Subject: Folding-arm balancer for machine loading, 80 kg

Hello,

We make lifting gear for machine shops. Our customers load castings and fixtures of 10 to 80 kg in mixed order, and one operator should do it without a crane. Please design a floor-mounted folding-arm balancer, with a hook that carries the load while the operator guides it.

It must take 80 kg at 2450 mm from the centre of its base, and pass our acceptance lift with 100 kg. It should also pick up as near as 750 mm, cover 270 degrees and reach round a tall cabinet that stands inside the swing. The hook goes from 250 to 1150 mm above the floor, at 25 m/min or more. Loads hang from DIN 580 M16 eyes. Nobody wants to set anything between a light part and a heavy one, and the operator should see the weight.

Steering a full load should take less than 50 N. When let go, the arm must stay put against a 60 N push at the hook, also in a power cut, and the load must never drop. People will shove it against the ends of its swing with 250 N.

There is a floor pad of 600 x 600 mm for M20 anchors, and pipework at 2.5 m. Our installers can handle 250 kg in all, without the load. The circuit is 220 V single-phase with 850 W to spare, and there is air at 6 bar. Coolant mist and dust call for IP54. EN 14238 applies.

We expect 150 a year, as a mid-priced product. Our shop cuts, bends, welds, machines and paints metal. Castings, forgings, mouldings, extrusions, printed parts, springs and electronics come from regular suppliers.

Regards,
Purchasing and product management

# The design

**Carrying and steering are two jobs**

The hook carries 80 kg, or 785 N. I allow 45 N for a handle and hook, so the lifting member sees 830 N. At 2450 mm that is 2.0 kN m on the column. The arm adds to it: with estimated masses of 61 kg for the outer link and 46 kg for the inner one, the total is about 3.2 kN m.

The pad's anchors take that, with 3200 / 0.608 = 5.3 kN on the worst one, if the concrete bears it; its grade and depth have to be asked. Without them, on a half-width of 250 mm, the base would need 3200 / (9.81 x 0.25) = 1300 kg of ballast, and the installers can handle 250 kg.

The arm folds to get round the cabinet, so it needs two links. On vertical pivots gravity does no work in them, and they need no motors. I choose 1300 + 1150 mm. With the elbow bent 150 degrees the hook comes in to 650 mm.

A tilting parallelogram arm could do the lifting. It would have to balance 830 N x 1.15 m = 955 N m. All our loads hang from an eye, so nothing needs a rigid arm. A rope on a drum of 100 mm pitch diameter needs 830 x 0.05 = 41.5 N m, and the arm stays level under the pipework.

An air cylinder at 6 bar would need only a 42 mm bore to pull the rope, but its pressure has to be matched to each part. With 10 kg following 80 kg, that is the setting nobody wants. I take a servo hoist with a load cell at the hook: it weighs each part, shows the weight and balances it.

**Stiffness where the arm twists**

The column is 127 x 7 mm pipe in S355. At 3.2 kN m it sees 3.2e6 / 75,000 = 43 MPa, and about three times that at the edge of the cable gland's hole. Stiffness decides the size: above the braces the payload bends the pipe enough to lower the hook by 7 mm. A 101.6 x 5 pipe would give 18 mm.

With the elbow at a right angle, the outer link twists the inner one with about 1.2 kN m. A 140 x 140 x 5 box has a torsion constant of 12.3 million mm4, and the hook drops 2 mm from this twist. An open I-section of the same width and wall has about 17,500 mm4, so it loses. The outer link is a 150 x 100 x 5 box hung below the inner one.

At 150 a year, sawn tube, laser-cut plate and turned barrels, welded together, need no patterns. In return, seats that must align are finished after welding.

**Pivots that carry a couple**

Each pivot has two opposed taper roller bearings with their cone backs 113 mm apart. The shoulder's couple puts 3.2e6 / 113 = 28 kN on each. Bearings 32014 and 32013 have static ratings above 100 kN. The elbow sees 11 kN, and takes 32011 and 32010.

The shoulder's spindle is fixed to the column, so its bending reverses as the arm goes round. I turn it in one piece with its flange from 42CrMo4, to keep welds out of that stress. At the step to the 70 mm seat, with a 44 mm bore, it sees 113 MPa, and over twice that in the 1 mm fillet. The pipe's welds still see the reversal, at 43 MPa either way. The cones slide on by hand and a split nut sets the preload, so a pivot closes without a press on site.

**Staying put, and giving way**

Each pivot has a steel disc and an 80 mm air cylinder that presses one pad onto it. At 6 bar, less the return spring, that is 2900 N. With friction of 0.45 the shoulder holds 2900 x 0.45 x 0.132 = 172 N m, or 70 N at full reach. The elbow holds 155 N m, or 135 N. A harder push slips the pad and doesn't bend the arm.

The valve is open without current, and the air coupling has a non-return valve, so a power cut puts both brakes on and a pulled supply hose leaves them on. A flanged guide takes the shoe's drag, which would otherwise bend the piston rod. Coolant on an open disc would cost friction, so a 3 mm aluminium guard hangs under each barrel of the inner link, 2 mm above the disc. Each brake slides out through a slot in its guard, at the elbow with the outer link turned aside.

A sleeved post on each disc meets a lug under the inner link. A 250 N shove is 612 N m at the shoulder and 288 N m at the elbow.

**A hoist under a 150 mm link**

A 750 W servo motor with brake and encoder is 152 mm long. In line with a 41 mm drum it is wider than the link before any reducer is added, so a right-angle 30:1 reducer lays it along the link. At 3000 rpm the rope runs at 100 x 0.314 = 31 m/min. The drive's limit of 2.4 x 30 x 0.92 = 66 N m gives 1325 N at the rope. The acceptance lift needs 1026 N, and the reducer is rated for 90 N m. The motor's spring-applied brake holds 4 x 30 = 120 N m at the drum.

The rope is 5 mm stainless. I ask the supplier for a 12 kN breaking load, 14 times the rated pull. The 1100 mm stroke takes 3.5 turns in one layer, and 2.5 more stay on the drum. The rope leaves the drum at most 36 mm beside the sheave's plane over 805 mm, an angle of 2.6 degrees.

Drum and reducer sit between two laser-cut cheeks, built up on the bench. The cheeks screw to welded rails, and a shim takes up what welding leaves. A geared cam switch gives working and final limits at both ends, and a sprung roller senses slack rope.

**The handle**

The grip slides 6 mm each way between two springs. It leaves neutral at 4 N and reaches its stop at 8 N. Ball bushes on a hardened post keep a sideways steering push from jamming it. The plates are milled aluminium. Rope socket, load cell and swivel form one line of pull, and the swivel turns on a thrust bearing. The hook has a sprung latch.

**Cables through moving joints**

The swing is limited, so I need no slip rings. Mains runs unbroken through the hollow spindles. It twists 155 degrees over 1.2 m at the shoulder and 150 degrees over 0.6 m at the elbow. That is 130 and 250 degrees a metre, against the cable's 360. A coiled cable serves the handle. Drive, supply, safety relay and control board hang on a tray under the outer link, inside a foam-sealed sheet cover with a filtered fan.

**Building and servicing it**

The column is welded, painted, set plumb on its jacking screws and grouted. Cups and seals are pressed into the inner link on the bench, where it also gets both disc guards and the elbow's brake. The link is lowered over the shoulder's spindle, and the outer link is screwed on from below without opening the elbow. Then come the shoulder's brake, hoist, rope, tray, cover and handle. For a rope change the cover and nose cap come off, and the handle is unpinned. Filter mats change from outside.

**Against the brief**

- 80 kg at 2450 mm: met for a steady load, with about 130 MPa at the gland's hole against 355 MPa. Fatigue of that hole, the pipe's welds and the spindle's step has to be worked out. The 100 kg lift is within the drive's limit, and is to be tested.
- Pick-up at 750 mm: met, 650 mm.
- Swing of 270 degrees: met, 310. Round the cabinet: the elbow bends 150 degrees either way, but I need the cabinet's size and place to show that it clears.
- Hook from 250 to 1150 mm: met, 191 to 1291 mm.
- 25 m/min: met, 31.
- M16 eyes: met, as the hook's section of about 20 x 8 mm enters their 35 mm ring. No setting between loads: provided, and its feel is to be tested. Weight display: met.
- Steering under 50 N: to be tested. I estimate 36 N.
- Parked against 60 N: met by calculation only while the discs are dry, 70 N at the worst place, full reach. It needs a friction of 0.45 x 60 / 70 = 0.39, and coolant on the discs can take that away. Their guards stop falling drips but leave a gap of 2 mm to the mist, and coolant that runs along a guard can get through its slot beside the pad, so the pad's friction is to be tested with both.
- Load held in a power cut: met by the motor's brake, 120 N m against 41.5. That it never drops isn't shown, as it rests on a single brake, reducer, rope, load cell and hook. A second brake has to act on the drum itself, and what holds the load if rope, cell or hook fails has to be worked out; all need regular inspection.
- 250 N against the stops: a steady push puts 612 / 0.04 = 15 kN on one dog screw of the shoulder's hub, or 270 MPa in shear, which its hardened steel bears. The blow of a moving arm has to be worked out, and tested.
- Pad of 600 mm and M20 anchors: met, with a 500 mm base.
- Height under 2.5 m: met, about 2.18 m.
- 250 kg: met as drawn, at an estimated 200 to 220 kg. The longer column below adds 6 kg, and the other changes have yet to be weighed.
- 220 V and 6 bar: met. 850 W: the rated lift needs 830 x 0.52 / 0.92 = 470 W at the motor's shaft and at most 50 W for the 24 V side. At the torque limit the shaft takes 2.4 x 314 = 754 W, and with the losses short peaks pass 850 W. There the drive is set to slow to 25 m/min, or 600 W, and the draw is to be measured.
- IP54: not met, as the rope's eye under the tip stays open downward. The electrics need a sealed compartment inside the cover, and its cooling has to be worked out; those that must stay beside the rope have to be sealed themselves, as the slack-rope switch is, to IP67 and with its terminals potted. EN 14238: to be tested.
- 150 a year: the processes suit it. Mid price: not costed.

Weak spots I don't accept: the cover's floor is 1.69 m above the ground, so tall people must mind their heads. A column 280 mm longer, with its grout counted in, lifts it to 1.97 m and the top to 2.46 m; rope and coiled cable grow with it, and the pipe bends a fifth more. Lowering the inner link over its spindle would then take 2.55 m, so the two must go up onto the column as one, and the shoulder's guard needs a hole for the key to their screws. This column, the sealed compartment, the drum's brake and spring-applied swing brakes aren't in the model below, and all four hold up its release. The swing brakes need trapped air, so a burst hose behind the coupling releases them, though the hoist still holds the load. Springs must apply them and air release them, with a valve that vents at rest; springs and cylinders have to be worked out.

Weak spots still open: the grip sits above the hook, and at the lowest position the operator has to stoop. It needs a taller grip, and the buyer must say how often parts lie that low. The breaker is inside the cover, and has to move to where it can be reset without opening it.

design.py (build123d, millimetres) builds the pieces and their assembly, and ends with product, the parts list, where each made piece names the folder of its shop programs. Its other words: bodies: what moves as one, the first standing still; joins: how the copies of a body hold; joints: a tree, each at 0 in the pose drawn; stops: copies that meet at the end of a range; couples: gears, screws, belts and cables; followers: pushed along until they touch; springs: their two ends; cables: drawn only; order: each copy with the way it comes from, and how far; show: about six seconds of the product at work; stands: false if it is held, hung or bolted down; mounted: what a wall, door or bench holds; carries: the load of its use; yearly: how many are made in a year; spec: the ratings, loads, sizes and flows of such a product; drives: what moves each axis; tools: tool points with their payload; unit: two parts of one bought reducer or screw. Part 1 of 6:

FILE: design.py
"""Folding-arm balancer, 80 kg at 2450 mm: a column, two swinging links with air brakes, a servo rope hoist and a sensing handle."""

import math
from collections import namedtuple

from build123d import *


UP = (Align.CENTER, Align.CENTER, Align.MIN)
DOWN = (Align.CENTER, Align.CENTER, Align.MAX)
PITCH = {3: 0.5, 4: 0.7, 5: 0.8, 6: 1, 8: 1.25, 10: 1.5, 12: 1.75, 16: 2}  # ISO 261 coarse
CORE = {3: 2.5, 4: 3.3, 5: 4.2, 6: 5, 8: 6.8, 10: 8.5, 12: 10.2, 16: 14}  # tap drills
CLEAR = {3: 3.4, 4: 4.5, 5: 5.5, 6: 6.6, 8: 9, 10: 11, 12: 13.5}  # ISO 273 medium
SUNK = 2.24  # ISO 10642 head, in thread diameters
G8, G8_PITCH = 9.73, 0.907  # G1/8
G4, G4_PITCH = 13.16, 1.337  # G1/4
GLAND, WIDE_GLAND, GLAND_PITCH = 16, 25, 1.5  # M16 x 1.5 and M25 x 1.5 cable glands
WELD_GAP = 0.4  # a barrel's hole in a tube, over the barrel


def sin(degrees):
    return math.sin(math.radians(degrees))


def cos(degrees):
    return math.cos(math.radians(degrees))


def polar(radius, angle):
    return (radius * cos(angle), radius * sin(angle))


def rise(first, first_d, second, second_d):
    """The slope of a rope that runs over two wheels."""
    return math.degrees(math.atan2(second[1] - first[1], second[0] - first[0]) - math.asin((first_d - second_d) / 2 / math.dist(first, second)))


def swing_to(pivot, point, centre, radius, side):
    """The angle by which a lever stands when its point meets a circle, on the left (side 1) or the right of the circle's centre."""
    reach, apart = math.hypot(*point), math.dist(pivot, centre)
    spread = math.acos((reach**2 + apart**2 - radius**2) / (2 * reach * apart))
    return math.degrees(math.atan2(centre[1] - pivot[1], centre[0] - pivot[0]) + side * spread - math.atan2(point[1], point[0]))


def circle_of(diameter, count, start=0):
    return [polar(diameter / 2, start + 360 * k / count) for k in range(count)]


def grid(dx, dy, x=0, y=0):
    return [(x + i * dx / 2, y + j * dy / 2) for i in (-1, 1) for j in (-1, 1)]


# ---- Units as sold
# Grease nipple
GREASE_D = 6  # thread, major diameter
GREASE_DEEP = 5.5  # length of the thread
GREASE_AF = 7  # hexagon, across flats
GREASE_BODY = 3  # height of the hexagon
GREASE_ANGLE = 0  # the head's lean from the thread's axis
GREASE_Z = 3  # height at which the head's axis leaves the thread's
GREASE_OUT = 0  # along the head's axis to its foot
GREASE_HEAD = 6.5  # diameter of the head's bead, which the coupler grips
# Solenoid valve
VALVE_D = 9.728
VALVE_DE = 9.728  # thread of the exhausts, G1/8, major diameter
VALVE_DEEP = 8  # thread depth
VALVE_BODY = 44  # length of the metal body
VALVE_TALL = 27  # the body, from port face to port face
VALVE_W = 18  # thickness
VALVE_OUTLETS = [0]  # outlet A along x
VALVE_SUPPLY = -8.0  # supply P along x
VALVE_EXHAUSTS = [8.0]  # exhaust R along x
VALVE_PILOT = 12  # length of the pilot block by the coil
VALVE_COVER = 5  # length of the block at the other end
VALVE_COIL = 26  # coil, length and height
VALVE_COILS = [1]  # coils: 1 at +x, -1 at -x
VALVE_HOLE = 3.3  # mounting hole
VALVE_HX = 17.5  # mounting holes, each side of the middle
VALVE_HY = 9.0  # mounting holes, from the spool's axis towards the outlet; negative towards the supply
# Standoff M3 x 15
SHORT_M = 3  # both threads, major diameter
SHORT_PITCH = 0.5  # thread pitch
SHORT_L = 15  # length of the hexagon, the height that it gives
SHORT_STUD = 6  # stud length
SHORT_AF = 5.5  # width across flats
SHORT_DEPTH = 6  # female thread depth
# Microswitch
SWITCH_L = 27.8  # body length
SWITCH_H = 15.9  # body height
SWITCH_T = 10.3  # body thickness
SWITCH_HOLE = 3.1  # mounting holes
SWITCH_HX = 22.2  # holes' distance along the body
SWITCH_HY = 10.3  # holes' distance across the body
SWITCH_PLUNGER = 6.3  # plunger's place along the body, from its middle
SWITCH_FREE = 10.75  # plunger's top above the body's middle, free
SWITCH_TAB = 4.8  # width of the push-on terminals
SWITCH_TAB_T = 0.5  # terminals' thickness
SWITCH_TAB_L = 8  # terminals' length
SWITCH_HINGE = -11.5  # lever's hinge along the body, from its middle
SWITCH_TILT = 6.89  # lever's slope when free
SWITCH_LEVER = 25  # lever's length from its hinge to its tip or to the roller's axis
SWITCH_ROLLER = 4.8  # roller's diameter, 0 for a plain lever
# Thrust bearing 51101
THRUST_BORE = 12  # bore of the shaft washer
THRUST_OD = 26  # outside diameter of the housing washer
THRUST_H = 9  # height
THRUST_HB = 13  # bore of the housing washer, clear of the shaft
THRUST_R = 0.3  # smallest corner radius of the washers
THRUST_BALL = 4.762  # ball diameter
THRUST_N = 11  # balls
# Push button
PUSH_BARREL = 16  # barrel thread, major diameter
PUSH_HEAD = 18  # head diameter
PUSH_HEAD_H = 2  # head height
PUSH_BUTTON = 12  # button diameter
PUSH_RAISE = 0.3  # how far the button stands above the head
PUSH_TRAVEL = 2.5  # button travel
PUSH_THREAD_L = 15  # threaded length behind the panel's front
PUSH_DEPTH = 26  # depth behind the panel's front, without the tabs
PUSH_TABS = [[-4.0, 0], [0, 0], [4.0, 0]]  # tabs' places, x and y
PUSH_TAB_L = 7  # tab length
PUSH_NUT = 18  # nut across flats
PUSH_PANEL = 2  # panel thickness for which the nut is drawn
PUSH_RING = []  # diameter of the light ring, on lit sizes
# Emergency stop
ESTOP_D = 16  # threaded body in the hole
ESTOP_COLLAR = 20  # collar diameter
ESTOP_COLLAR_H = 5  # collar height
ESTOP_HEAD = 30  # mushroom head diameter
ESTOP_HEAD_H = 14  # head height
ESTOP_RISE = 27  # head's top above the panel, without a key
ESTOP_TRAVEL = 4  # travel to the latch
ESTOP_KEY_D = 0  # lock barrel in the head, 0 for twist release
ESTOP_PANEL = 2  # panel thickness that it is drawn for
ESTOP_MAX_PANEL = 3.5  # thickest panel
ESTOP_NUT = 20  # fixing ring diameter
ESTOP_NUT_H = 4  # fixing ring height
ESTOP_DEEP = 28  # depth behind the panel's front, without solder tabs
ESTOP_BLOCK_W = 8.8  # width of one contact block
ESTOP_BLOCK_L = 17.8  # length of the contact blocks
ESTOP_BLOCKS = 2  # contact blocks side by side
ESTOP_SCREW = 0  # head of a terminal screw, turned from behind (0: solder tabs)
ESTOP_TERM_W = 2.8  # solder tab's width (0: screw terminals)
ESTOP_TERM_T = 0.5  # solder tab's thickness
ESTOP_TERM_L = 6  # solder tab's length
# Fan
FAN_S = 80  # side of the square frame
FAN_T = 25  # depth of the frame
FAN_P = 71.5  # pitch of the four screw holes
FAN_HOLE = 4.3  # screw hole
FAN_SLEEVE = 8  # sleeve between the flanges, which bears the screw
FAN_FL = 4  # thickness of each of the two flanges
FAN_BORE = 76.4  # air duct's inner diameter
FAN_HUB = 35  # rotor hub's diameter
FAN_BLADES = 7  # blades
FAN_ARMS = 4  # struts that hold the motor
FAN_ARM = 3  # depth of the struts
FAN_WIRE = 1.4  # lead's outer diameter
# Fan filter
FILTER_SIDE = 82  # side of the square frame
FILTER_T = 4  # thickness of the frame
FILTER_MAT = 4  # thickness of the mat
GRILLE_WALL = 1.2  # wall of the grille, which snaps over the frame
GRILLE_PLAY = 0.2  # between the grille and the frame
GRILLE_BARB = (20, 0.5, 1.5)  # each of its two barbs: length, how far it hooks under the frame's lip, and that lip's height over the panel
# Linear ball bush
BUSH_SHAFT = 12  # shaft diameter, h6, hardened
BUSH_D = 21  # outer diameter
BUSH_L = 30  # length
BUSH_SPAN = 23  # over the retaining ring grooves
BUSH_RING = 1.3  # groove width
BUSH_ROOT = 20  # groove diameter

# ---- Axes
INNER_LENGTH = 1300  # shoulder to elbow
OUTER_LENGTH = 1150  # elbow to rope
BASE_TURN = 40  # the base plate's front edge, from the inner link
SHOULDER_SWING = 155  # each way from the middle of the working side
ELBOW_SWING = 150
LIFT_UP, LIFT_DOWN = 300, 800  # the working limits open 5 further, the final limits 20; the coil is solid 60 above the top

# ---- Column
BASE_SIDE, BASE_T, BASE_CORNER = 500, 20, 15
ANCHOR_D, ANCHORS = 22, grid(430, 430)  # for M20 anchors
BASE_DRAIN = 60
JACK_SCREW, JACKS = 16, circle_of(440, 4)  # threads for the screws that set the column plumb before it is grouted
PIPE_D, PIPE_WALL = 127, 7
FLANGE_D, COLUMN_FLANGE_T, FLANGE_TOP = 210, 32, 1900
SPINDLE_FLANGE_D, SPINDLE_FLANGE_T, SPINDLE_SUNK = 184, 20, 15  # the spindle's own flange lies in the column's
SPINDLE_Z = FLANGE_TOP - SPINDLE_SUNK
PIPE_LENGTH = FLANGE_TOP - COLUMN_FLANGE_T - BASE_T
FLANGE_BORE, FLANGE_SCREWS = 78, circle_of(160, 6, 30)
BRACE_T, BRACE_FOOT, BRACE_RISE, BRACE_TOE = 10, (150, 260), (200, 440), 10
MAINS_Z, MAINS_ANGLE = 1350, 90  # gland on the wall side
GLAND_SPOT, GLAND_SPOT_DEEP = 24, 1.3  # a flat for the gland's sealing ring
AIR_Z, AIR_ANGLE = 1605, 150

# ---- Pivots: taper roller bearings 32014 below and 32013 above, at the elbow 32011 and 32010; the lower cone passes the upper seat and the thread freely
Taper = namedtuple("Taper", "seat cup width cup_width")
Pivot = namedtuple("Pivot", "lower upper neck way housing nut disc nipple")
SHOULDER = Pivot(lower=Taper(70, 110, 25, 19), upper=Taper(65, 100, 23, 17.5), neck=80, way=44, housing=127, nut=95, disc=300, nipple=135)
ELBOW = Pivot(lower=Taper(55, 90, 23, 17.5), upper=Taper(50, 80, 20, 15.5), neck=65, way=32, housing=110, nut=80, disc=275, nipple=90)
HOUSING_Z, HOUSING_H, HOUSING_RIB = 1972, 154, 4
HOUSING_STEP_Z, HOUSING_MOUTH_Z = 2060, 2095  # the bore narrows under the upper cup, and is wider above it, so that the cup is pressed only by its own width
LOWER_CONE_Z, UPPER_CONE_Z = 1985, 2098  # the cones' backs
SEAL_W, SEAL_BITE = 10, 1
CONE_PLAY, CONE_LEAD = 0.02, 10  # the cones slide on by hand, as in a wheel hub, and the nut clamps them; a taper so long leads the lower one onto its seat
SEAT_PLAY, JOURNAL_GRIP, CUP_GRIP, PLASTIC_GRIP, NECK_PLAY, PILOT_PLAY = 0.02, 0.01, 0.04, 0.1, 0.05, 0.1
SPINDLE_TOP, SPINDLE_PITCH, SPINDLE_RELIEF = 2118, 2, (2093, 2097)
SPINDLE_COLLAR, SPINDLE_FILLET = 84, 5
SPINDLE_EARTH, CAP_EARTHS, LINK_EARTHS = polar(30, 50), [(12, 18), (14, -18)], [(1170, 12), (110, 50)]  # screws of the earth bonds across the pivots
NUT_H, NUT_BOSS, NUT_SLIT, NUT_SLIT_Z, NUT_LOCK = 18, 1, 1.5, 11, 6  # split clamp nut
NUT_PIN_D, NUT_PIN_DEEP = 6, 7
CAP_SCREW, CAP_SCREW_DEEP = 4, 9
CAP_T, CAP_PILOT, CAP_DOME, CAP_H, CAP_ROOM, CAP_ROOF = 4, 3, 76, 36, 56, 6
CAP_GLAND_Z, CAP_FLAT, CAP_UNION_X = 20, 35.5, -10  # the gland seals on a flat, with room for a socket
ELBOW_CAP_T, WIDE_GLAND_H = 4, 8  # the gland is a flat one, so that the cables arch low
THROUGH_ELBOW = {"mains": (9, (0, -3.5)), "valve": (5, (2.5, 5)), "earth": (2.5, (-4.5, 3.5))}  # each cable's diameter, and its hole in the seal of the elbow's gland
NIPPLE_Z, NIPPLE_WINDOW = 2045, 22  # on the far side
HUB_D, HUB_H, HUB_SCREWS = 112, 25, circle_of(97, 8, 22.5)
DOG_ANGLES, DOG_D, DOG_LENGTH, DOG_HOLE, DOG_SCREW = (90, 180), 8.5, 6.3, (8.7, 6), (12, 20)  # ISO 4028 set screws on the wall side
DISC_Z, DISC_T, SHOULDER_DISC_BORE, ELBOW_DISC_BORE = 1951, 8, 80.4, 66.6
KEY_HOLE = 20  # in the shoulder's disc, over each of the flange's screws
BOSS_D, BOSS_Z, BOSS_HOLLOW, BOSS_WEB, BOSS_WAY, BOSS_CLEAR = 127, 1839, 110, 22, 40, 0.5
ELBOW_FLANGE_D, ELBOW_FLANGE_T, ELBOW_SCREWS, ELBOW_DISC_SCREWS = 112, 14, circle_of(92, 6, 30), circle_of(92, 6)  # the link is screwed on from below
BUFFER_D, BUFFER_BORE, BUFFER_H = 50, 28, 20  # swing stops: a sleeved post on an ear of each disc meets either end of a lug under the inner link
STOP_SPIGOT, EAR_R, EAR_FLANK, EAR_FILLET = (24, DISC_T + 4), 22, 25, 20  # the post goes through the ear, and is welded below
STOP_HOLE = STOP_SPIGOT[0] + 0.2
LUG_T, LUG_LENGTH, LUG_W = 18, 40, 130
SHOULDER_STOP_R, ELBOW_STOP_R = ((LUG_W + BUFFER_D) / 2 / sin(swing) for swing in (SHOULDER_SWING, ELBOW_SWING))
SHOULDER_STOP, ELBOW_STOP = (SHOULDER_STOP_R, 90), (ELBOW_STOP_R, 0)  # radius and angle

# ---- Inner link and brakes
WALL, TUBE_CORNER = 5, 10
INNER_SIDE, INNER_Z = 140, 2050
INNER_TOP, INNER_BOTTOM = INNER_Z + INNER_SIDE / 2, INNER_Z - INNER_SIDE / 2
INNER_END, END_PLATE_T, END_PLATE_INSET = INNER_LENGTH + 60, 6, 2
BRACKET_Z, BRACKET_T, BRACKET_W, BRACKET_BACK, BRAKE_OUT = 2056, 10, 104, 90, 53
RIB_T, RIB_H, RIB_LENGTH = 6, 50, 80
CYLINDER_SIDE, CYLINDER_LENGTH, CYLINDER_HOLES, CYLINDER_ROD, CYLINDER_OUT, CYLINDER_PORT = 95.5, 64, 72, 20, 10, 8.2  # ISO 21287, 80 x 10
CYLINDER_CORNER, CYLINDER_SCREW, ROD_THREAD, CYLINDER_THREAD_DEEP = 9, 10, 12, 20
CYLINDER_SCREWS = grid(CYLINDER_HOLES, CYLINDER_HOLES)
BRAKE_FORCE = 2900  # N at 6 bar, less the return spring: 172 N m at the shoulder and 155 at the elbow, which are 70 and 135 N at the hook
SHOE_D, SHOE_H, SHOE_STUD, SHOE_RELIEF, LINING_D, LINING_H, LINING_SUNK = 36, 16, 17, (9.4, 3), 32, 6, 2
SHOE_GUIDE_H, SHOE_GUIDE_FLANGE, SHOE_GUIDE_NOSE, SHOE_PLAY = 30, (100, 10), 50, 0.1  # it takes the shoe's drag off the rod, and the stop's buffer passes under its flange
SHOE_Z = BRACKET_Z - CYLINDER_LENGTH - CYLINDER_OUT - SHOE_H
BRAKE_GAP = SHOE_Z + LINING_SUNK - LINING_H - DISC_Z - DISC_T
SHOULDER_BRAKE_X, ELBOW_BRAKE_X = -132, INNER_END + END_PLATE_T + BRAKE_OUT
GUARD_T, GUARD_GAP, GUARD_LAP, GUARD_SLOT = 3, 2, 8, SHOE_GUIDE_NOSE + 2  # a guard under each barrel keeps falling coolant off the disc
GUARD_Z = DISC_Z + DISC_T + GUARD_GAP
GUARD_SPACER = (8, 4.3, HOUSING_Z - GUARD_Z - GUARD_T)
VALVE_X, VALVE_Z, VALVE_HOLES = 100, 2040, [(way * VALVE_HX, VALVE_HY) for way in (-1, 1)]
FITTING_RISE, FITTING_REACH = 15, 23.5
BUNDLE_D, BUNDLE_Y, BUNDLE_CLIPS = 18, -40, (220, 650, 1080)
MAINS_D = THROUGH_ELBOW["mains"][0]
CLIP_BAND, CLIP_SCREW = 2.3, 8  # a P-clip's band with its lining; its screw beyond the bundle

# ---- Outer link: x from the elbow
OUTER_W, OUTER_H, OUTER_Z = 150, 100, 1895
OUTER_TOP, OUTER_BOTTOM = OUTER_Z + OUTER_H / 2, OUTER_Z - OUTER_H / 2
OUTER_REAR, REAR_PLATE_T, TIP_SLANT = 70, 4, 14
TIP_X = OUTER_LENGTH - OUTER_H / 2 * math.tan(math.radians(TIP_SLANT))  # the slanted cut, at half height
ROPE_SLOT_X, ROPE_SLOT_Y, ROPE_SLOT = 480, -18, (180, 36)
LANE_Y, LANE_CLIPS = 24, (110, 370)  # cables under the tube, clear of the rope and its idler
MAINS_CLIP_X = 345  # this clip grips the mains cable, so that neither twist nor pull reaches the breaker's terminals
COVER_PLUG_AT, COVER_PLUG_D, COVER_PLUG_LENGTH, COVER_PLUG_CLIP_X = (128, 2), 16, 56, 142  # the fan's lead and the cover's bond part here
TUBE_EARTHS = [((440, -44), 180), ((215, 0), 0)]  # place and angle of the tags for the bonds from the tray and to the cover
SHEAVE_NOTCH_X, SHEAVE_NOTCH_W = 1062, 30
COVER_T, COVER_BEND, COVER_LAP, COVER_Z, COVER_CHAMFER = 1.5, 1.5, 22, 1688, 40
COVER_KNEE, COVER_FRONT, COVER_FRONT_Z = 350, 925, 1755
COVER_REAR = -OUTER_REAR - REAR_PLATE_T
COVER_SCREWS = [(x, OUTER_BOTTOM + 14) for x in (-40, 425, 890)]
BELLY = [(COVER_REAR, OUTER_BOTTOM - 1), (COVER_REAR, COVER_Z + COVER_CHAMFER), (COVER_REAR + COVER_CHAMFER, COVER_Z), (COVER_KNEE, COVER_Z), (COVER_FRONT, COVER_FRONT_Z)]
COVER_EARTH = (150, -57)
VENT_IN_Z, VENT_OUT_AT, VENT_SLOT, VENT_PITCH, VENT_SLOTS = 1782, (780, 1792), (60, 6), 10, 7  # inlet in the rear wall, outlet in the far side; their filters stand outside
VENT_SCREWS = grid(FAN_P, FAN_P)
CORD_D, TAPE, REAR_TAPE, FOAM_SQUEEZE = 5, 5, (8, 6), 0.25  # the cover's foam seals
BULKHEAD_T, BULKHEAD_GLANDS = 5, [(-52, -21), (-52, -49)]
RESET_AT = (30, -63)  # the safety relay's reset button
BULKHEAD_W, BULKHEAD_H = OUTER_W - 2 * TAPE * (1 - FOAM_SQUEEZE), 85
SHEAVE_PITCH_D, SHEAVE_D, SHEAVE_W, SHEAVE_GROOVE, SHEAVE_FLANK = 90, 98, 24, 3, 20
SHEAVE_X, SHEAVE_Z = OUTER_LENGTH - SHEAVE_PITCH_D / 2, 1885  # the rope's ferrule passes beside the sheave, and the rope is laid in over its rim, 6 under the tube's roof
SHEAVE_BEARING = (17, 35, 10)  # 6003
PIN_HEAD_D, PIN_HEAD_H, PIN_TAIL, SPACER_D = 24, 4, 4, 22
TUBE_PLAY = 1.2  # the box section's width strays so far, EN 10219
SPACER_LENGTH = (OUTER_W - TUBE_PLAY - SHEAVE_W) / 2 - WALL
CIRCLIP_GROOVE, CIRCLIP_SLOT = 12, 1.5  # DIN 6799 12
NOSE_RIM, NOSE_HOOD, NOSE_WALL, NOSE_PLAY, NOSE_SPIGOT, NOSE_LUG = 9, 22, 3, TUBE_PLAY, 6, 14
NOSE_SCREWS = [(1110, y) for y in (-45, 45)]
NOSE_KEEPER, NOSE_KEEPER_X = (36, 20, 4), 1095  # a tongue over the sheave then keeps the rope in its groove
GUIDE_X, GUIDE_SIZE = 1116, (112, 76, 20)
GUIDE_EYE, GUIDE_FLARE = 11, 40  # the rope's ferrule passes the eye, and a slanting rope lies on the radius of its flare
GUIDE_SCREWS = [(1084, 27), (1130, 27), (1130, -27)]
GUIDE_CLIP = (1084, -27)
GUIDE_POCKET = (64, 30, 11)
COIL_CABLE, COIL_D, COIL_CLOSE, COIL_LEAN = 16, 144, 17, -12
COIL_OPEN = (1812, 1786, 1736, 1684, 1620, 1569, 1521, 1487, 1449, 1424, 1404)  # heights at each half turn

# ---- Hoist: x and z from the drum's axis
DRUM_X, DRUM_Z = 300, 1760
ROPE_D, DRUM_PITCH_D, RATIO = 5, 100, 30
DRUM_D, DRUM_W, DRUM_Y, DRUM_BOSS = 98, 41, -54, (30, 9)
GROOVE_PITCH, GROOVE_DEEP, GROOVE_FLOOR, GROOVE_START, ROPE_TURNS, DRUM_TURN = 5.5, 1.5, 2, 2, 4, 270  # 2.5 turns stay on the drum at the lower limit
DRUM_RECESS, DRUM_NOTCH = (86, 14), (24, 8)
CLAMP_R, CLAMP_SIZE, CLAMP_SCREWS, CLAMP_SLOT, FERRULE = 31, (22, 12, 12), 14, 5.5, (10, 14)  # the rope's swaged ferrule bears on the clamp's side
CLAMP_ROPE_Z = DRUM_RECESS[1] - FERRULE[0] / 2
CLAMP_SLOT_DEEP = (FERRULE[0] + CLAMP_SLOT) / 2
SHAFT_D, SHAFT_STEP, SHAFT_COLLAR, KEY_W, KEY_LENGTH, KEY_SUNK, KEYWAY_TOP = 20, 21, 26, 6, 28, 3.5, 12.8  # DIN 6885
DRUM_BEARING, BEARING_FLOAT = (17, 30, 7), 1  # 6903; the reducer carries and locates the shaft's other end
CHEEK_T, CHEEK_Y, CHEEK_TOP, CHEEK_BOTTOM, CHEEK_REAR, CHEEK_WINDOW = 10, 63, 79, -60, -100, 24
FAR_CHEEK_FRONT, NEAR_CHEEK_KNEE, NEAR_CHEEK_FRONT, NEAR_CHEEK_NOSE = 116, 66, 152, -20
CLAMP_WINDOW, CLAMP_WINDOW_SIZE = (0, -CLAMP_R), (56, 25)  # the clamp, its screws and the rope's end come out through it
REDUCER_SPIGOT, REDUCER_SEAT = (50, 3), (11, 5)
RAIL_SIZE, RAIL_X, RAIL_SCREWS = (150, 15, 30), -20, [(-75, 64), (35, 64)]
SHIM_T, SHIM_H = 2, 18  # the far rail stands in by so much; a shim of 1 to 3 takes up what welding leaves
TIE_D, TIES, ROLLER_BORE, ROLLER_D, ROLLER_W = 16, [(-46, 46), (46, -46), (-46, -46)], 10, 23, 49
ROLLER_ROOM = ROLLER_W + 1
TIE_SUNK, TIE_SPIGOT, TIE_THREAD = 3, 2.5, 16  # both ends stand in counterbores, which line the cheeks up
REDUCER_SIDE, REDUCER_W, REDUCER_SCREWS, REDUCER_BARREL, ADAPTER_X, MOTOR_X = 80, 68, grid(56, 56), 66, -102, -130
MOTOR_Y = CHEEK_Y - REDUCER_W / 2
SHAFT_END, OUTPUT_END, END_WASHER, END_THREAD = CHEEK_Y - 2, CHEEK_Y - 1, (23, 8.4, 4), 20  # DIN 6340; its screw clamps drum and reducer to the shaft's collar, and has a low head that turns inside the far cheek's bore, clear of the cover
KEYS_Y = (DRUM_Y + (DRUM_W + DRUM_RECESS[1] + DRUM_BOSS[1]) / 2, MOTOR_Y)
MOTOR_SIDE, MOTOR_SPIGOT, MOTOR_SHAFT, MOTOR_SCREWS, MOTOR_FLANGE = 80, 70, (19, 35), circle_of(90, 4, 45), 8  # 80 mm servo flange
MOTOR_BODY, MOTOR_BRAKE, MOTOR_ENCODER = 95, 35, 22
SHEAVE_AT = (SHEAVE_X - DRUM_X, SHEAVE_Z - DRUM_Z)
ROPE_RISE = rise((0, 0), DRUM_PITCH_D, SHEAVE_AT, SHEAVE_PITCH_D)
SWITCH_HOLES = [(way * SWITCH_HX / 2, -way * SWITCH_HY / 2) for way in (-1, 1)]
SWITCH_PIVOT, SWITCH_PRESSED, PRESSED_ROLLER = (SWITCH_HINGE, SWITCH_H / 2 + 0.25), 5.5, (13.4, 12.4)  # its lever's swing, and where the roller then is
MODULE, GEAR_TEETH, PINION_TEETH, BACKLASH = 1, 104, 32, 0.1  # the drum turns the geared limit switch: 11.4 of its 15 turns for the whole lift
GEAR_T, GEAR_SCREWS, PINION_T, PINION_HUB, CROSS_PIN = 5, circle_of(60, 3, 60), 6, (16, 14), 3
CROSS_PIN_Z, PINION_Y = (PINION_T + PINION_HUB[1]) / 2, DRUM_Y + DRUM_W
LIMIT_X, LIMIT_SIDE, LIMIT_H, LIMIT_OFFSET, LIMIT_SHAFT, LIMIT_GLAND = MODULE * (GEAR_TEETH + PINION_TEETH) / 2, 68, 61, 10, 8, (-18, 33)
LIMIT_HOLES = grid(54, 54, LIMIT_OFFSET)
LIMIT_SCREWS = [(LIMIT_X + u, v) for u, v in LIMIT_HOLES]
IDLER_X, LEVER_ARM, LEVER_TAIL, LEVER_W, LEVER_T, LEVER_PIVOT, LEVER_PLAY, IDLER_LIFT = 85, 50, 52, 18, 7.8, 8, 0.1, 6
IDLER_PUSH = 12.5  # the idler on its stop lifts the taut rope so far, which bends it by 8.5 degrees; the empty handle weighs twice what keeps it there
IDLER_Z = (DRUM_PITCH_D - ROPE_D - ROLLER_D) / 2 / cos(ROPE_RISE) + IDLER_X * math.tan(math.radians(ROPE_RISE)) + IDLER_PUSH
LEVER_AT = (IDLER_X + LEVER_ARM, IDLER_Z)
LEVER_SWING = 4 * math.degrees(math.asin(IDLER_LIFT / 4 / LEVER_ARM))
LEVER_WINDOW = (LEVER_AT[0] - LEVER_ARM * cos(LEVER_SWING / 2), IDLER_Z + LEVER_ARM * sin(LEVER_SWING / 2))
SLACK_AT = (IDLER_X + 5, IDLER_Z - LEVER_W / 2 - PRESSED_ROLLER[1] - SWITCH_ROLLER / 2)
SLACK_HOLES = [(SLACK_AT[0] + u, SLACK_AT[1] + v) for u, v in SWITCH_HOLES]
SPRING_ANCHOR, SPRING_POST, ANCHOR_RISE, ANCHOR_STUD = (76, IDLER_Z - LEVER_TAIL), 4, 6, 6  # the spring hangs on two grooved posts, clear of lever and cheek
SPRING_SETTINGS = [(SPRING_ANCHOR[0] + step, SPRING_ANCHOR[1]) for step in (-6, 0, 6)]  # three threads for the cheek's post; each step is 7 N of rope tension
SLACK_SPRING = dict(wire=0.7, outer=8, active_coils=32, free_length=38, fitted_length=55)  # wound with 1 N of initial tension

# ---- Electrics under the cover: x from the elbow
TRAY_X, TRAY_W, TRAY_T, TRAY_GAP = (480, 908), 144, 4, 5
TRAY_Z = OUTER_BOTTOM - TRAY_GAP - TRAY_T
TRAY_SCREWS = grid(270, 128, 625)
TRAY_NOTCH = 36
DIN_RAIL_AT, DIN_RAIL_LENGTH, DIN_RAIL_SCREWS = (510, 22), 50, 30
BREAKER_AT, RELAY_AT = (DIN_RAIL_AT[0], 30), (DIN_RAIL_AT[0], 9)
DRIVE_AT, DRIVE_SIZE, DRIVE_HOLES = (645, 0), (140, 100, 50), (110, 116)
SUPPLY_AT, SUPPLY_SIZE, SUPPLY_HOLES = (766, 0), (99, 82, 30), (74, 62)
CONTROL_AT, CONTROL_SIZE, CONTROL_HOLES, CONTROL_POST = (859, 12), (90, 108), (80, 98), SHORT_L
TRAY_EARTHS = [*(((545, y), 0) for y in (-52, -40, -28, -16)), ((562, -62), -90), ((800, -58), 0)]  # place and angle of a tag each for mains, outer tube, resistor, inner link, drive and power supply
DRIVE_EARTH, RESISTOR_EARTH, UNIT_EARTH_DEEP = (-52, 30), (25, 10), 6  # the units' own earth terminals
TAG_T, TAG_END = 0.8, (-18.3, 0, 2.45)
TOOTHED_WASHER = (8, 0.5)  # captive on each earth screw and on the cover's earth nut
RESISTOR_AT, RESISTOR_SIZE, RESISTOR_HOLES = (135, -42), (110, 40, 20), 98
BOARD_T, BOARD_HOLE, CONTROL_CORNER, HANDLE_BOARD_CORNER = 1.6, 3.2, 3, 7
CONTROL_PLUGS = {"supply": (-38, 39), "fan": (-39, 30), "slack": (-39, 20), "brake": (-38, 7), "valve": (-39, -5), "limits": (-39, -23),
                 "stop": (-24, 48), "handle": (-4, 48), "drive": (-16, -48), "safety": (14, -48)}

# ---- Handle: x from the rope, z from the top plate's underside
HANDLE_Z = 1235
PLATE_T, TOP_PLATE_W, TOP_PLATE_END, TOP_PLATE_WAIST, PLATE_NOSE = 15, 68, 68, -110, 22
GRIP_X, GRIP_ROOM, GRIP_D, GRIP_TRAVEL = -170, 155, 32, 6
GRIP_LENGTH = GRIP_ROOM - 2 * GRIP_TRAVEL  # its ends stop on the plates
GRIP_SPIGOT, GRIP_COLLAR, GRIP_BORE = (26, 19), (42, 12), 14  # the grip runs on two ball bushes, so that a push from the side does not hold it
POST_END, POST_SUNK, POST_PLAY, SPRING_POCKET = 10, 2, 0.1, (21.5, 24)
SEAT_WASHER = (20, 10.5, 2)  # ISO 7089 M10; each spring presses one onto a shoulder of the post, and the bushes lie between the two: a preloaded neutral
POST_SHOULDER = GRIP_TRAVEL + SPRING_POCKET[1]  # from each plate
GRIP_SPRING = dict(wire=1.2, outer=15.5, active_coils=9, free_length=31, fitted_length=POST_SHOULDER - SEAT_WASHER[2])  # the grip starts at 4 N either way, and is at its stop with 8 N
LOWER_GRIP_SPRING = GRIP_SPRING | dict(free_length=37)  # it also carries the grip's weight
BOX_X, BOX_SIZE, BOX_WALL, BOX_END, BOX_FLOOR, BOX_CORNER = -72, (66, 60), 5, 12, 10, 9
BUTTON_SPOT, BUTTON_PANEL = 27, 8  # room for a socket round the buttons' nuts
BOX_FACE = BOX_X - BOX_SIZE[0] / 2
BOX_TOP_SCREWS, BOX_BOTTOM_SCREWS = [(-23, -14), (23, -14)], [(-22, 0), (0, 0)]
LID_T, LID_SCREWS = 3, grid(52, GRIP_ROOM - BOX_END, 0, -GRIP_ROOM / 2)  # on the far side
GASKET_T, GASKET_W, GASKET_SEAT = 1.5, 3, 1
BUTTON_HOLE, BUTTONS, STOP_Z, DISPLAY_Z, DISPLAY_CUT = 16.2, [(-13, -26), (13, -26)], -62, -112, (36, 18)
SENSOR_AT = (-10, -75)  # hand sensor, y and z
TONGUE_T, TONGUE_W, TONGUE_SUNK, TONGUE_PLAY, TONGUE_SCREWS, MAGNET = 6, 10, 2.5, 0.3, circle_of(34, 2, 90), (6, 6)
TONGUE_Z = GRIP_TRAVEL - GRIP_ROOM + GRIP_SPIGOT[1] - TONGUE_T / 2
TONGUE_TIP = BOX_FACE + TONGUE_SUNK - GRIP_X
MAGNET_AT = (TONGUE_TIP - TONGUE_W / 2, 0)
HANDLE_BOARD_Z, HANDLE_BOARD_SIZE, HANDLE_BOARD_HOLES, HANDLE_BOARD_POST = -112, (52, 56), [(-21, -23), (21, -23), (21, 23)], SHORT_L
HANDLE_PLUGS = {"bus": (-9, -24), "cell": (7, -24), "float": (-22, -12), "brake": (22, -12), "hand": (0, -15), "display": (4, 0)}
SOCKET_THREAD, SOCKET_WAY = 20, 16  # M20 x 1.5 for the coil's socket
CHANNEL_Y, CHANNEL_X, CHANNEL_W = 22, (-58, 44), 6
CAN_D, CAN_H, CAN_BORE, CAN_MOUTH, CAN_MOUTH_H = 64, 130, 50, 42, 36
CAN_SCREWS = [polar(28.5, angle) for angle in (30, 150, 210, 330)]
CELL_D, CELL_H, CELL_THREAD_DEEP = 38, 60, 18
CAN_SLOT, CELL_LEAD_Z = 10, -CELL_H / 2  # the cell's lead leaves on the far side, by a slot that is open to the housing's rim
AMPLIFIER_X, AMPLIFIER_SIZE, AMPLIFIER_SCREWS = 50, (32, 56, 122), [(52, -12), (52, 12)]
CELL_SOCKET, CELL_SOCKET_Z, CELL_PLUG_RISE, CELL_PLUG_REACH = (8, 8), -75, 17, 18  # M8 socket on the amplifier's far side
COIL_CLIP = (COIL_D / 2 - COIL_CABLE / 2 - CLIP_SCREW, 0)
CLEVIS_D, CLEVIS_H, CLEVIS_SLOT, CLEVIS_DEEP, CLEVIS_PIN, CLEVIS_EYE, HOOK_T = 30, 38, 8.4, 28, 10, 13, 8
STUD, STUD_LENGTH = 12, 16
JAM_NUT, JAM_GAP, CAP_STUD, CAP_RUN_OUT = (18, 6), 12, 27, 3  # ISO 4035; the swivel is turned in the cell until the cup's hole stands under the cell's lead, and this nut locks it there
CUP_D, CUP_H, CUP_FLOOR, CUP_BORE, CUP_THREAD, CUP_PITCH, CUP_CAP_T, CUP_CAP_IN = 40, 50, 10, 29, 32, 1.5, 8, 10
SWIVEL_BUSH, STEM_GAP, STEM_LENGTH, TOMMY_D = 14, 0.5, 34, 5
STEM_THREAD, STEM_RELIEF, STEM_PIN, CASTLE = 10, (7.8, 2.5), 2.5, (16, 8, 12, 2.8)  # DIN 935 M10: flats, hexagon's and whole height, slots
STEM_SEAT = STEM_GAP + CUP_FLOOR + THRUST_H  # the nut is tightened on this shoulder, and pinned
STEM_PIN_Z = STEM_SEAT + CASTLE[1] + CASTLE[3] / 2
CUP_KEY_D, CUP_KEY_Z = 10, STEM_PIN_Z - STEM_GAP  # the pin goes in here; then a screw in the housing stands free in the hole, wherever in a turn the jam nut was set, so that no thread can unwind
SOCKET_SHANK = [(STUD, 0), (STUD, PLATE_T + STUD_LENGTH, 1.2), (0, PLATE_T + STUD_LENGTH)]
STEM_SHANK = [(STUD - NECK_PLAY, 0), (STUD - NECK_PLAY, STEM_SEAT), (STEM_RELIEF[0], STEM_SEAT), (STEM_RELIEF[0], STEM_SEAT + STEM_RELIEF[1]), (STEM_THREAD, STEM_SEAT + STEM_RELIEF[1]),
              (STEM_THREAD, STEM_LENGTH, 1), (0, STEM_LENGTH)]
CUP_Z = -CELL_H - JAM_GAP - CUP_CAP_T - CUP_H
HOOK_PIN_Z = CUP_Z - STEM_GAP - CLEVIS_H + CLEVIS_EYE
ROPE_PIN_Z = PLATE_T + CLEVIS_H - CLEVIS_EYE
HOOK_THROAT, HOOK_THROAT_R, HOOK_BELLY, HOOK_BELLY_R, HOOK_TIP_Y = (0, -68), 20, (-12, -61), 48, -57
HOOK_EYE = 11
HOOK_Z = HOOK_PIN_Z - (HOOK_EYE - CLEVIS_PIN) / 2
LATCH_AT, LATCH_PIN, LATCH_HOLE = (-8, -27), 5, 5.1  # a sprung latch closes the hook's mouth from inside
LATCH_T, LATCH_ROOM, LATCH_BACK, LATCH_HEEL, LATCH_LENGTH, LATCH_TAPER, LATCH_SPACER = 1, 6.2, 7.5, 11, 46, 9, (8, 5.3, 6)  # one of the two spacers is the spring's arbor
LATCH_W, LATCH_EAR = HOOK_T + 2 * (LATCH_ROOM + LATCH_T), LATCH_BACK - 2 * LATCH_T
LATCH_SHUT, LATCH_OPEN = (swing_to(LATCH_AT, (LATCH_LENGTH, y), HOOK_THROAT, HOOK_THROAT_R, side) for y, side in ((LATCH_BACK, 1), (LATCH_BACK - LATCH_T, -1)))
LATCH_WIRE, LATCH_COIL_R, LATCH_PITCH, LATCH_TURNS, LATCH_LEGS, LATCH_PRELOAD = 1, 5, 1.02, 4, (15, 20), 25  # its free legs stand further open by the last angle
LATCH_WOUND = 360 * LATCH_TURNS - LATCH_SHUT - math.degrees(math.asin((LATCH_BACK - LATCH_T - LATCH_WIRE / 2 - LATCH_COIL_R) / LATCH_LEGS[1]))
LATCH_PEG = (3, 12)  # the spring's other leg lies on it
LATCH_PEG_AT = (LATCH_AT[0] - LATCH_LEGS[0] + LATCH_PEG[0], LATCH_AT[1] + LATCH_COIL_R + (LATCH_WIRE + LATCH_PEG[0]) / 2)
WEIGHT_D, WEIGHT_H, EYE_D, EYE_RING, EYE_RISE = 170, 280, 35, 14, 30.5  # DIN 580 M16
EYE_Z = HOOK_Z + HOOK_THROAT[1] - HOOK_THROAT_R - math.sqrt((EYE_D**2 - HOOK_T**2) / 4)


# ======== Features that many pieces share


def half_section(*corners):
    """The sketch of a turned piece. A corner is (diameter, z); a third size is its chamfer or, if negative, its radius."""
    with BuildSketch(Plane.XZ) as section:
        Polygon(*[(c[0] / 2, c[1]) for c in corners], align=None)
        for d, z, size in (c for c in corners if len(c) == 3):
            corner = section.vertices().sort_by_distance((d / 2, z, 0))[0]
            chamfer(corner, size) if size > 0 else fillet(corner, -size)
    return section.sketch


def faces_at(plane, points):
    """Places on a face, looking out of it."""
    return Locations(*[plane.location * Pos(*p) for p in points])


def drill(d, deep):
    Cylinder(d / 2, deep, align=DOWN, mode=Mode.SUBTRACT)


def tap(d, deep, spare=None):
    """A blind tapped hole, with the tap drill's hole under it."""
    drill(d, deep)
    drill(CORE[d], deep + (spare or 2 * PITCH[d]))


def countersink(d, deep):
    CounterSinkHole(CLEAR[d] / 2, SUNK * d / 2, deep, 90)


def tube_section(plane, width, height):
    with BuildSketch(plane) as section:
        RectangleRounded(width, height, TUBE_CORNER)
        RectangleRounded(width - 2 * WALL, height - 2 * WALL, TUBE_CORNER - WALL, mode=Mode.SUBTRACT)
    return section.sketch


def near_side(y):
    """A face that looks toward -y; its own axes are x and z."""
    return Plane.XZ.offset(-y)


def far_side(y):
    """A face that looks toward +y; its own axes are x and -z."""
    return Plane((0, y, 0), x_dir=(1, 0, 0), z_dir=(0, 1, 0))


def underside(z):
    """A face that looks down; its own axes are x and -y."""
    return Plane((0, 0, z), x_dir=(1, 0, 0), z_dir=(0, 0, -1))


def flipped(points):
    return [(u, -v) for u, v in points]


def radial(radius, angle, z):
    """A place on a round face, looking out of it."""
    return Rot(0, 0, angle) * Pos(radius, 0, z) * Rot(0, 90, 0)


def make_ring(outer, inner, height):
    with BuildPart() as ring:
        with BuildSketch():
            Circle(outer / 2)
            Circle(inner / 2, mode=Mode.SUBTRACT)
        extrude(amount=height)
    return ring.part


# ======== Column


def make_base_plate():
    with BuildPart() as plate:
        with BuildSketch():
            RectangleRounded(BASE_SIDE, BASE_SIDE, BASE_CORNER)
            Circle(BASE_DRAIN / 2, mode=Mode.SUBTRACT)
            with Locations(*ANCHORS):
                Circle(ANCHOR_D / 2, mode=Mode.SUBTRACT)
        extrude(amount=BASE_T)
        with faces_at(Plane.XY.offset(BASE_T), JACKS):
            drill(JACK_SCREW, BASE_T)
    return plate.part


def make_column_pipe():
    with BuildPart() as pipe:
        Cylinder(PIPE_D / 2, PIPE_LENGTH, align=UP)
        Cylinder(PIPE_D / 2 - PIPE_WALL, PIPE_LENGTH, align=UP, mode=Mode.SUBTRACT)
        for d, angle, z in ((GLAND, MAINS_ANGLE, MAINS_Z), (G4, AIR_ANGLE, AIR_Z)):
            with Locations(radial(PIPE_D / 2, angle, z - BASE_T)):
                drill(d, 2 * PIPE_WALL)
        with Locations(radial(PIPE_D / 2, MAINS_ANGLE, MAINS_Z - BASE_T)):
            drill(GLAND_SPOT, GLAND_SPOT_DEEP)
    return pipe.part


def make_brace():
    r = PIPE_D / 2
    with BuildPart() as brace:
        with BuildSketch():
            Polygon((BRACE_FOOT[0], 0), (BRACE_FOOT[1], 0), (BRACE_FOOT[1], BRACE_TOE), (r + BRACE_TOE, BRACE_RISE[1]), (r, BRACE_RISE[1]), (r, BRACE_RISE[0]), align=None)
        extrude(amount=BRACE_T)
    return brace.part


def make_column_flange():
    top, floor = COLUMN_FLANGE_T, COLUMN_FLANGE_T - SPINDLE_SUNK
    with BuildPart() as flange:
        revolve(half_section((FLANGE_BORE, 0, 1), (FLANGE_D, 0, 1), (FLANGE_D, top, 1), (SPINDLE_FLANGE_D, top, 1), (SPINDLE_FLANGE_D, floor), (FLANGE_BORE, floor, 1)), axis=Axis.Z)
        with faces_at(Plane.XY.offset(floor), FLANGE_SCREWS):
            drill(12, floor)
    return flange.part


# ======== Pivots


def spindle_top(pivot, foot):
    """The corners of a spindle from its seal track up to its threaded end; foot is the height of its origin."""
    neck, lower, upper, root = pivot.neck - NECK_PLAY, pivot.lower.seat - CONE_PLAY, pivot.upper.seat - CONE_PLAY, pivot.upper.seat - 3
    shoulder, low, high, top = (z - foot for z in (LOWER_CONE_Z, *SPINDLE_RELIEF, SPINDLE_TOP))
    step = shoulder + pivot.lower.width
    return [(neck, shoulder, 1.5), (lower, shoulder, -1), (lower, step), (upper, step + CONE_LEAD), (upper, low), (root, low), (root, high), (upper, high), (upper, top, 1.5), (pivot.way, top, 1)]


def dog_places(d, z):
    return [radial(d / 2, angle, z) for angle in DOG_ANGLES]


def make_shoulder_spindle():
    """One piece with its flange: no weld lies in the arm's reversing moment."""
    rim, collar = SPINDLE_FLANGE_D - PILOT_PLAY, DISC_Z - HUB_H - SPINDLE_Z
    with BuildPart() as spindle:
        revolve(half_section((SHOULDER.way, 0, 1), (rim, 0, 1), (rim, SPINDLE_FLANGE_T, 1), (SPINDLE_COLLAR, SPINDLE_FLANGE_T, -SPINDLE_FILLET), (SPINDLE_COLLAR, collar),
                             (SHOULDER.neck - NECK_PLAY, collar), *spindle_top(SHOULDER, SPINDLE_Z)), axis=Axis.Z)
        with faces_at(Plane.XY.offset(SPINDLE_FLANGE_T), FLANGE_SCREWS):
            drill(CLEAR[12], SPINDLE_FLANGE_T)
        with Locations(*dog_places(SHOULDER.neck, collar + HUB_H / 2)):
            drill(*DOG_HOLE)
        with faces_at(underside(0), flipped([SPINDLE_EARTH])):
            tap(4, 8)
    return spindle.part


def make_elbow_spindle():
    rim = ELBOW_FLANGE_D - PILOT_PLAY
    with BuildPart() as spindle:
        revolve(half_section((ELBOW.way, -ELBOW_FLANGE_T, 1), (rim, -ELBOW_FLANGE_T, 1), (rim, 0, 0.5), (ELBOW.neck - NECK_PLAY, 0, -0.8), *spindle_top(ELBOW, DISC_Z)), axis=Axis.Z)
        for d, points in ((10, ELBOW_SCREWS), (8, ELBOW_DISC_SCREWS)):
            with Locations(*points):
                drill(d, ELBOW_FLANGE_T)
    return spindle.part


def cap_screws(pivot):
    return circle_of((pivot.housing + pivot.lower.cup) / 2, 4, 45)


def housing_levels(pivot):
    """From the housing's foot: the lower cup's shoulder, the step, the upper cup's shoulder and the mouth's floor."""
    return [z - HOUSING_Z for z in (LOWER_CONE_Z + pivot.lower.width, HOUSING_STEP_Z, UPPER_CONE_Z - pivot.upper.width, HOUSING_MOUTH_Z)]


def make_housing(pivot, stock=0):
    """stock: what is left in the seats and the mouth until the link is welded."""
    low, step, high, floor = housing_levels(pivot)
    lower, upper = (bearing.cup - CUP_GRIP - 2 * stock for bearing in (pivot.lower, pivot.upper))
    rib, upper_rib = (bearing.cup - 2 * HOUSING_RIB for bearing in (pivot.lower, pivot.upper))
    mouth, lead = pivot.lower.cup - 2 * stock, 1 + stock
    with BuildPart() as housing:
        revolve(half_section((lower, 0, lead), (pivot.housing, 0, 1), (pivot.housing, HOUSING_H, 0.5), (mouth, HOUSING_H, lead), (mouth, floor), (upper, floor, lead),
                             (upper, high), (upper_rib, high), (upper_rib, step), (rib, step), (rib, low), (lower, low)), axis=Axis.Z)
        with faces_at(Plane.XY.offset(HOUSING_H), cap_screws(pivot)):
            tap(CAP_SCREW, CAP_SCREW_DEEP)
        with faces_at(underside(0), flipped(cap_screws(pivot))):  # for the disc's guard
            drill(CAP_SCREW, CAP_SCREW_DEEP)
        with Locations(radial(pivot.housing / 2, pivot.nipple, NIPPLE_Z - HOUSING_Z)):
            drill(6, (pivot.housing - rib) / 2 + 1)
    return housing.part


def make_shoulder_housing():
    return make_housing(SHOULDER)


def make_elbow_housing():
    return make_housing(ELBOW)


def nut_circle(pivot):
    return (pivot.nut + pivot.upper.seat) / 4


def make_clamp_nut(pivot):
    """A slit parts a lip from the nut; a screw draws the lip down and pinches the thread."""
    r, seat = nut_circle(pivot), pivot.upper.seat
    with BuildPart() as nut:
        revolve(half_section((seat, 0), (seat + 14, 0), (seat + 14, NUT_BOSS), (pivot.nut, NUT_BOSS, 0.5), (pivot.nut, NUT_H, 1), (seat, NUT_H)), axis=Axis.Z)
        with Locations((seat / 4, 0, NUT_SLIT_Z)):
            Box(pivot.nut, pivot.nut, NUT_SLIT, align=(Align.MIN, Align.CENTER, Align.MIN), mode=Mode.SUBTRACT)
        with Locations((r, 0, NUT_H)):
            drill(NUT_LOCK, NUT_H)
            drill(CLEAR[NUT_LOCK], NUT_H - NUT_SLIT_Z)
        with Locations((0, r, NUT_H), (0, -r, NUT_H)):  # for a pin spanner
            drill(NUT_PIN_D, NUT_PIN_DEEP)
    return nut.part


def make_shoulder_nut():
    return make_clamp_nut(SHOULDER)


def make_elbow_nut():
    return make_clamp_nut(ELBOW)


def make_shoulder_cap():
    pilot, ceiling = SHOULDER.lower.cup - 2 * PILOT_PLAY, CAP_H - CAP_ROOF
    with BuildPart() as cap:
        revolve(half_section((pilot - 6, -CAP_PILOT), (pilot, -CAP_PILOT, 0.5), (pilot, 0), (SHOULDER.housing, 0), (SHOULDER.housing, CAP_T, 0.5), (CAP_DOME, CAP_T, -1),
                             (CAP_DOME, CAP_H, -3), (0, CAP_H), (0, ceiling), (CAP_ROOM, ceiling), (CAP_ROOM, 0, 1), (pilot - 6, 0)), axis=Axis.Z)
        with Locations((CAP_FLAT, 0, CAP_T + 1)):
            Box(CAP_DOME, CAP_DOME, CAP_H, align=(Align.MIN, Align.CENTER, Align.MIN), mode=Mode.SUBTRACT)
        with faces_at(Plane.XY.offset(CAP_T), cap_screws(SHOULDER)):
            drill(CLEAR[CAP_SCREW], CAP_T)
        with Locations((CAP_UNION_X, 0, CAP_H)):
            drill(G4, CAP_ROOF)
        with faces_at(Plane.XY.offset(CAP_H), CAP_EARTHS):
            drill(4, CAP_ROOF)
        with Locations(radial(CAP_FLAT, 0, CAP_GLAND_Z)):
            drill(GLAND, CAP_FLAT - CAP_ROOM / 2 + 2)
    return cap.part


def make_elbow_cap():
    with BuildPart() as cap:
        with BuildSketch():
            Circle(ELBOW.housing / 2 + 2)
            with Locations(*cap_screws(ELBOW)):
                Circle(CLEAR[CAP_SCREW] / 2, mode=Mode.SUBTRACT)
        extrude(amount=ELBOW_CAP_T)
        with Locations((0, 0, ELBOW_CAP_T)):
            drill(WIDE_GLAND, ELBOW_CAP_T)
    return cap.part

def make_disc_hub():
    with BuildPart() as hub:
        revolve(half_section((SHOULDER.neck, 0, 0.6), (HUB_D, 0, 2), (HUB_D, HUB_H, 0.5), (SHOULDER.neck, HUB_H, 0.5)), axis=Axis.Z)
        with faces_at(Plane.XY.offset(HUB_H), HUB_SCREWS):
            tap(6, 14)
        with Locations(*dog_places(HUB_D, HUB_H / 2)):
            drill(DOG_SCREW[0], (HUB_D - SHOULDER.neck) / 2 + 1)
    return hub.part


def make_disc(pivot, hole, screws, size, stop, windows=()):
    """With an ear for the swing stop's post."""
    radius, angle = stop
    apex, root = radius + EAR_R / sin(EAR_FLANK), pivot.disc / 3
    half = (apex - root) * math.tan(math.radians(EAR_FLANK))
    with BuildPart() as disc:
        with BuildSketch() as outline:
            Circle(pivot.disc / 2)
            Polygon((root, -half), (apex, 0), (root, half), align=None, rotation=angle)
            tip = (*polar(apex, angle), 0)
            fillet(outline.vertices().sort_by_distance(tip)[1:3], EAR_FILLET)
            fillet(outline.vertices().sort_by_distance(tip)[0], EAR_R)
            for d, points in ((hole, [(0, 0)]), (STOP_HOLE, [polar(*stop)]), *windows):
                with Locations(*points):
                    Circle(d / 2, mode=Mode.SUBTRACT)
        extrude(amount=DISC_T)
        with faces_at(Plane.XY.offset(DISC_T), screws):
            countersink(size, DISC_T)
    return disc.part


def make_shoulder_disc():
    return make_disc(SHOULDER, SHOULDER_DISC_BORE, HUB_SCREWS, 6, SHOULDER_STOP, [(KEY_HOLE, FLANGE_SCREWS)])


def make_elbow_disc():
    return make_disc(ELBOW, ELBOW_DISC_BORE, ELBOW_DISC_SCREWS, 8, ELBOW_STOP)


def make_stop_post():
    (spigot, deep), d = STOP_SPIGOT, BUFFER_BORE - PILOT_PLAY
    with BuildPart() as post:
        revolve(half_section((0, -deep), (spigot, -deep, 0.5), (spigot, 0), (d, 0), (d, BUFFER_H, 1), (0, BUFFER_H)), axis=Axis.Z)
    return post.part


BOSS_TOP, BOSS_FLOOR = DISC_Z - BOSS_CLEAR - BOSS_Z, DISC_Z - ELBOW_FLANGE_T - BOSS_Z  # the rim stays clear of the disc, so that the screws clamp the spindle's flange


def make_elbow_boss(stock=0):
    """stock: what is left in the spindle's seat until the link is welded."""
    seat, floor, web = ELBOW_FLANGE_D - 2 * stock, BOSS_FLOOR + stock, BOSS_FLOOR - BOSS_WEB
    with BuildPart() as boss:
        revolve(half_section((BOSS_HOLLOW, 0, 1), (BOSS_D, 0, 1), (BOSS_D, BOSS_TOP, 0.5), (seat, BOSS_TOP, 0.5 + stock), (seat, floor), (BOSS_WAY, floor, 1 + stock),
                             (BOSS_WAY, web, 1), (BOSS_HOLLOW, web)), axis=Axis.Z)
        with faces_at(Plane.XY.offset(floor), ELBOW_SCREWS):
            drill(CLEAR[10], floor - web)
    return boss.part


# ======== Inner link and brakes


def clip_screw(bundle):
    """From a P-clip's bundle to its screw."""
    return bundle / 2 + CLIP_SCREW


BUNDLE_SCREWS = [(x, BUNDLE_Y + clip_screw(BUNDLE_D)) for x in BUNDLE_CLIPS]
VALVE_SCREWS = [(VALVE_X + u, VALVE_Z - INNER_Z + v) for u, v in VALVE_HOLES]


def make_inner_tube():
    half = INNER_SIDE / 2
    with BuildPart() as tube:
        extrude(tube_section(Plane.YZ, INNER_SIDE, INNER_SIDE), amount=INNER_END)
        for x, pivot in ((0, SHOULDER), (INNER_LENGTH, ELBOW)):
            with Locations((x, 0, half)):
                drill(pivot.housing + WELD_GAP, INNER_SIDE)
        with faces_at(far_side(half), [(INNER_LENGTH, INNER_Z - NIPPLE_Z)]):
            drill(NIPPLE_WINDOW, WALL)
        with faces_at(Plane.XY.offset(half), BUNDLE_SCREWS):
            drill(5, WALL)
        with faces_at(Plane.XY.offset(half), LINK_EARTHS):
            drill(4, WALL)
        with faces_at(near_side(-half), VALVE_SCREWS):
            drill(3, WALL)
    return tube.part


def make_end_plate():
    side = INNER_SIDE - 2 * END_PLATE_INSET
    with BuildPart() as plate:
        with BuildSketch():
            RectangleRounded(side, side, TUBE_CORNER - END_PLATE_INSET)
        extrude(amount=END_PLATE_T)
    return plate.part


def make_bracket(back, barrel_x=None):
    """About the cylinder's axis; it reaches back to the end plate, or to the round barrel."""
    with BuildPart() as bracket:
        with BuildSketch() as outline:
            with Locations((-back, 0)):
                Rectangle(back + BRACKET_W / 2, BRACKET_W, align=(Align.MIN, Align.CENTER))
            fillet(outline.vertices().group_by(Axis.X)[-1], 10)
            if barrel_x:
                with Locations((barrel_x, 0)):
                    Circle(SHOULDER.housing / 2, mode=Mode.SUBTRACT)
            with Locations(*CYLINDER_SCREWS):
                Circle(CLEAR[CYLINDER_SCREW] / 2, mode=Mode.SUBTRACT)
        extrude(amount=BRACKET_T)
    return bracket.part


def make_shoulder_bracket():
    return make_bracket(BRACKET_BACK, SHOULDER_BRAKE_X)


def make_elbow_bracket():
    return make_bracket(BRAKE_OUT)


def make_brake_rib():
    with BuildPart() as rib:
        with BuildSketch():
            Polygon((RIB_T, 0), (RIB_LENGTH, 0), (RIB_LENGTH, RIB_T), (RIB_T, RIB_H), (0, RIB_H), (0, RIB_T), align=None)
        extrude(amount=RIB_T)
    return rib.part


def make_stop_lug():
    with BuildPart() as lug:
        Box(LUG_LENGTH, LUG_W, LUG_T, align=UP)
    return lug.part


def make_brake_shoe():
    d, (root, relief) = SHOE_D - SHOE_PLAY, SHOE_RELIEF
    with BuildPart() as shoe:
        revolve(half_section((0, LINING_SUNK), (LINING_D, LINING_SUNK), (LINING_D, 0, 0.3), (d, 0, 0.3), (d, SHOE_H, 1), (root, SHOE_H), (root, SHOE_H + relief),
                             (ROD_THREAD, SHOE_H + relief), (ROD_THREAD, SHOE_H + SHOE_STUD, 1.2), (0, SHOE_H + SHOE_STUD)), axis=Axis.Z)
    return shoe.part


def make_shoe_guide():
    """Its flange's underside lies on z = 0."""
    side, thick = SHOE_GUIDE_FLANGE
    with BuildPart() as guide:
        with BuildSketch():
            RectangleRounded(side, side, CYLINDER_CORNER)
        extrude(amount=thick)
        Cylinder(SHOE_GUIDE_NOSE / 2, SHOE_GUIDE_H - thick, align=DOWN)
        with Locations((0, 0, thick)):
            CounterSinkHole(SHOE_D / 2, SHOE_D / 2 + 0.5, SHOE_GUIDE_H, 90)
        with faces_at(underside(0), CYLINDER_SCREWS):
            CounterSinkHole(CLEAR[CYLINDER_SCREW] / 2, SUNK * CYLINDER_SCREW / 2, thick, 90)
    return guide.part


def make_disc_guard(pivot, brake, lug=None):
    """The shoe's guide slides into its slot from +x. lug: how far off the stop lug begins on the other side, if it is in the way."""
    with BuildPart() as guard:
        with BuildSketch():
            Circle(pivot.disc / 2 + GUARD_LAP)
            Circle(pivot.neck / 2 + GUARD_GAP, mode=Mode.SUBTRACT)
            with Locations((brake, 0)):
                Circle(GUARD_SLOT / 2, mode=Mode.SUBTRACT)
                Rectangle(pivot.disc, GUARD_SLOT, align=(Align.MIN, Align.CENTER), mode=Mode.SUBTRACT)
            if lug:
                with Locations((GUARD_GAP - lug, 0)):
                    Rectangle(pivot.disc, pivot.disc, align=(Align.MAX, Align.CENTER), mode=Mode.SUBTRACT)
        extrude(amount=GUARD_T)
        with faces_at(underside(0), flipped(cap_screws(pivot))):
            countersink(CAP_SCREW, GUARD_T)
    return guard.part


def make_shoulder_guard():
    return make_disc_guard(SHOULDER, -SHOULDER_BRAKE_X)


def make_elbow_guard():
    return make_disc_guard(ELBOW, ELBOW_BRAKE_X - INNER_LENGTH, -ELBOW_STOP_R * cos(ELBOW_SWING) - LUG_LENGTH / 2)


def make_brake_lining():
    with BuildPart() as lining:
        revolve(half_section((0, 0), (LINING_D - PILOT_PLAY, 0, 0.5), (LINING_D - PILOT_PLAY, LINING_H, 0.5), (0, LINING_H)), axis=Axis.Z)
    return lining.part
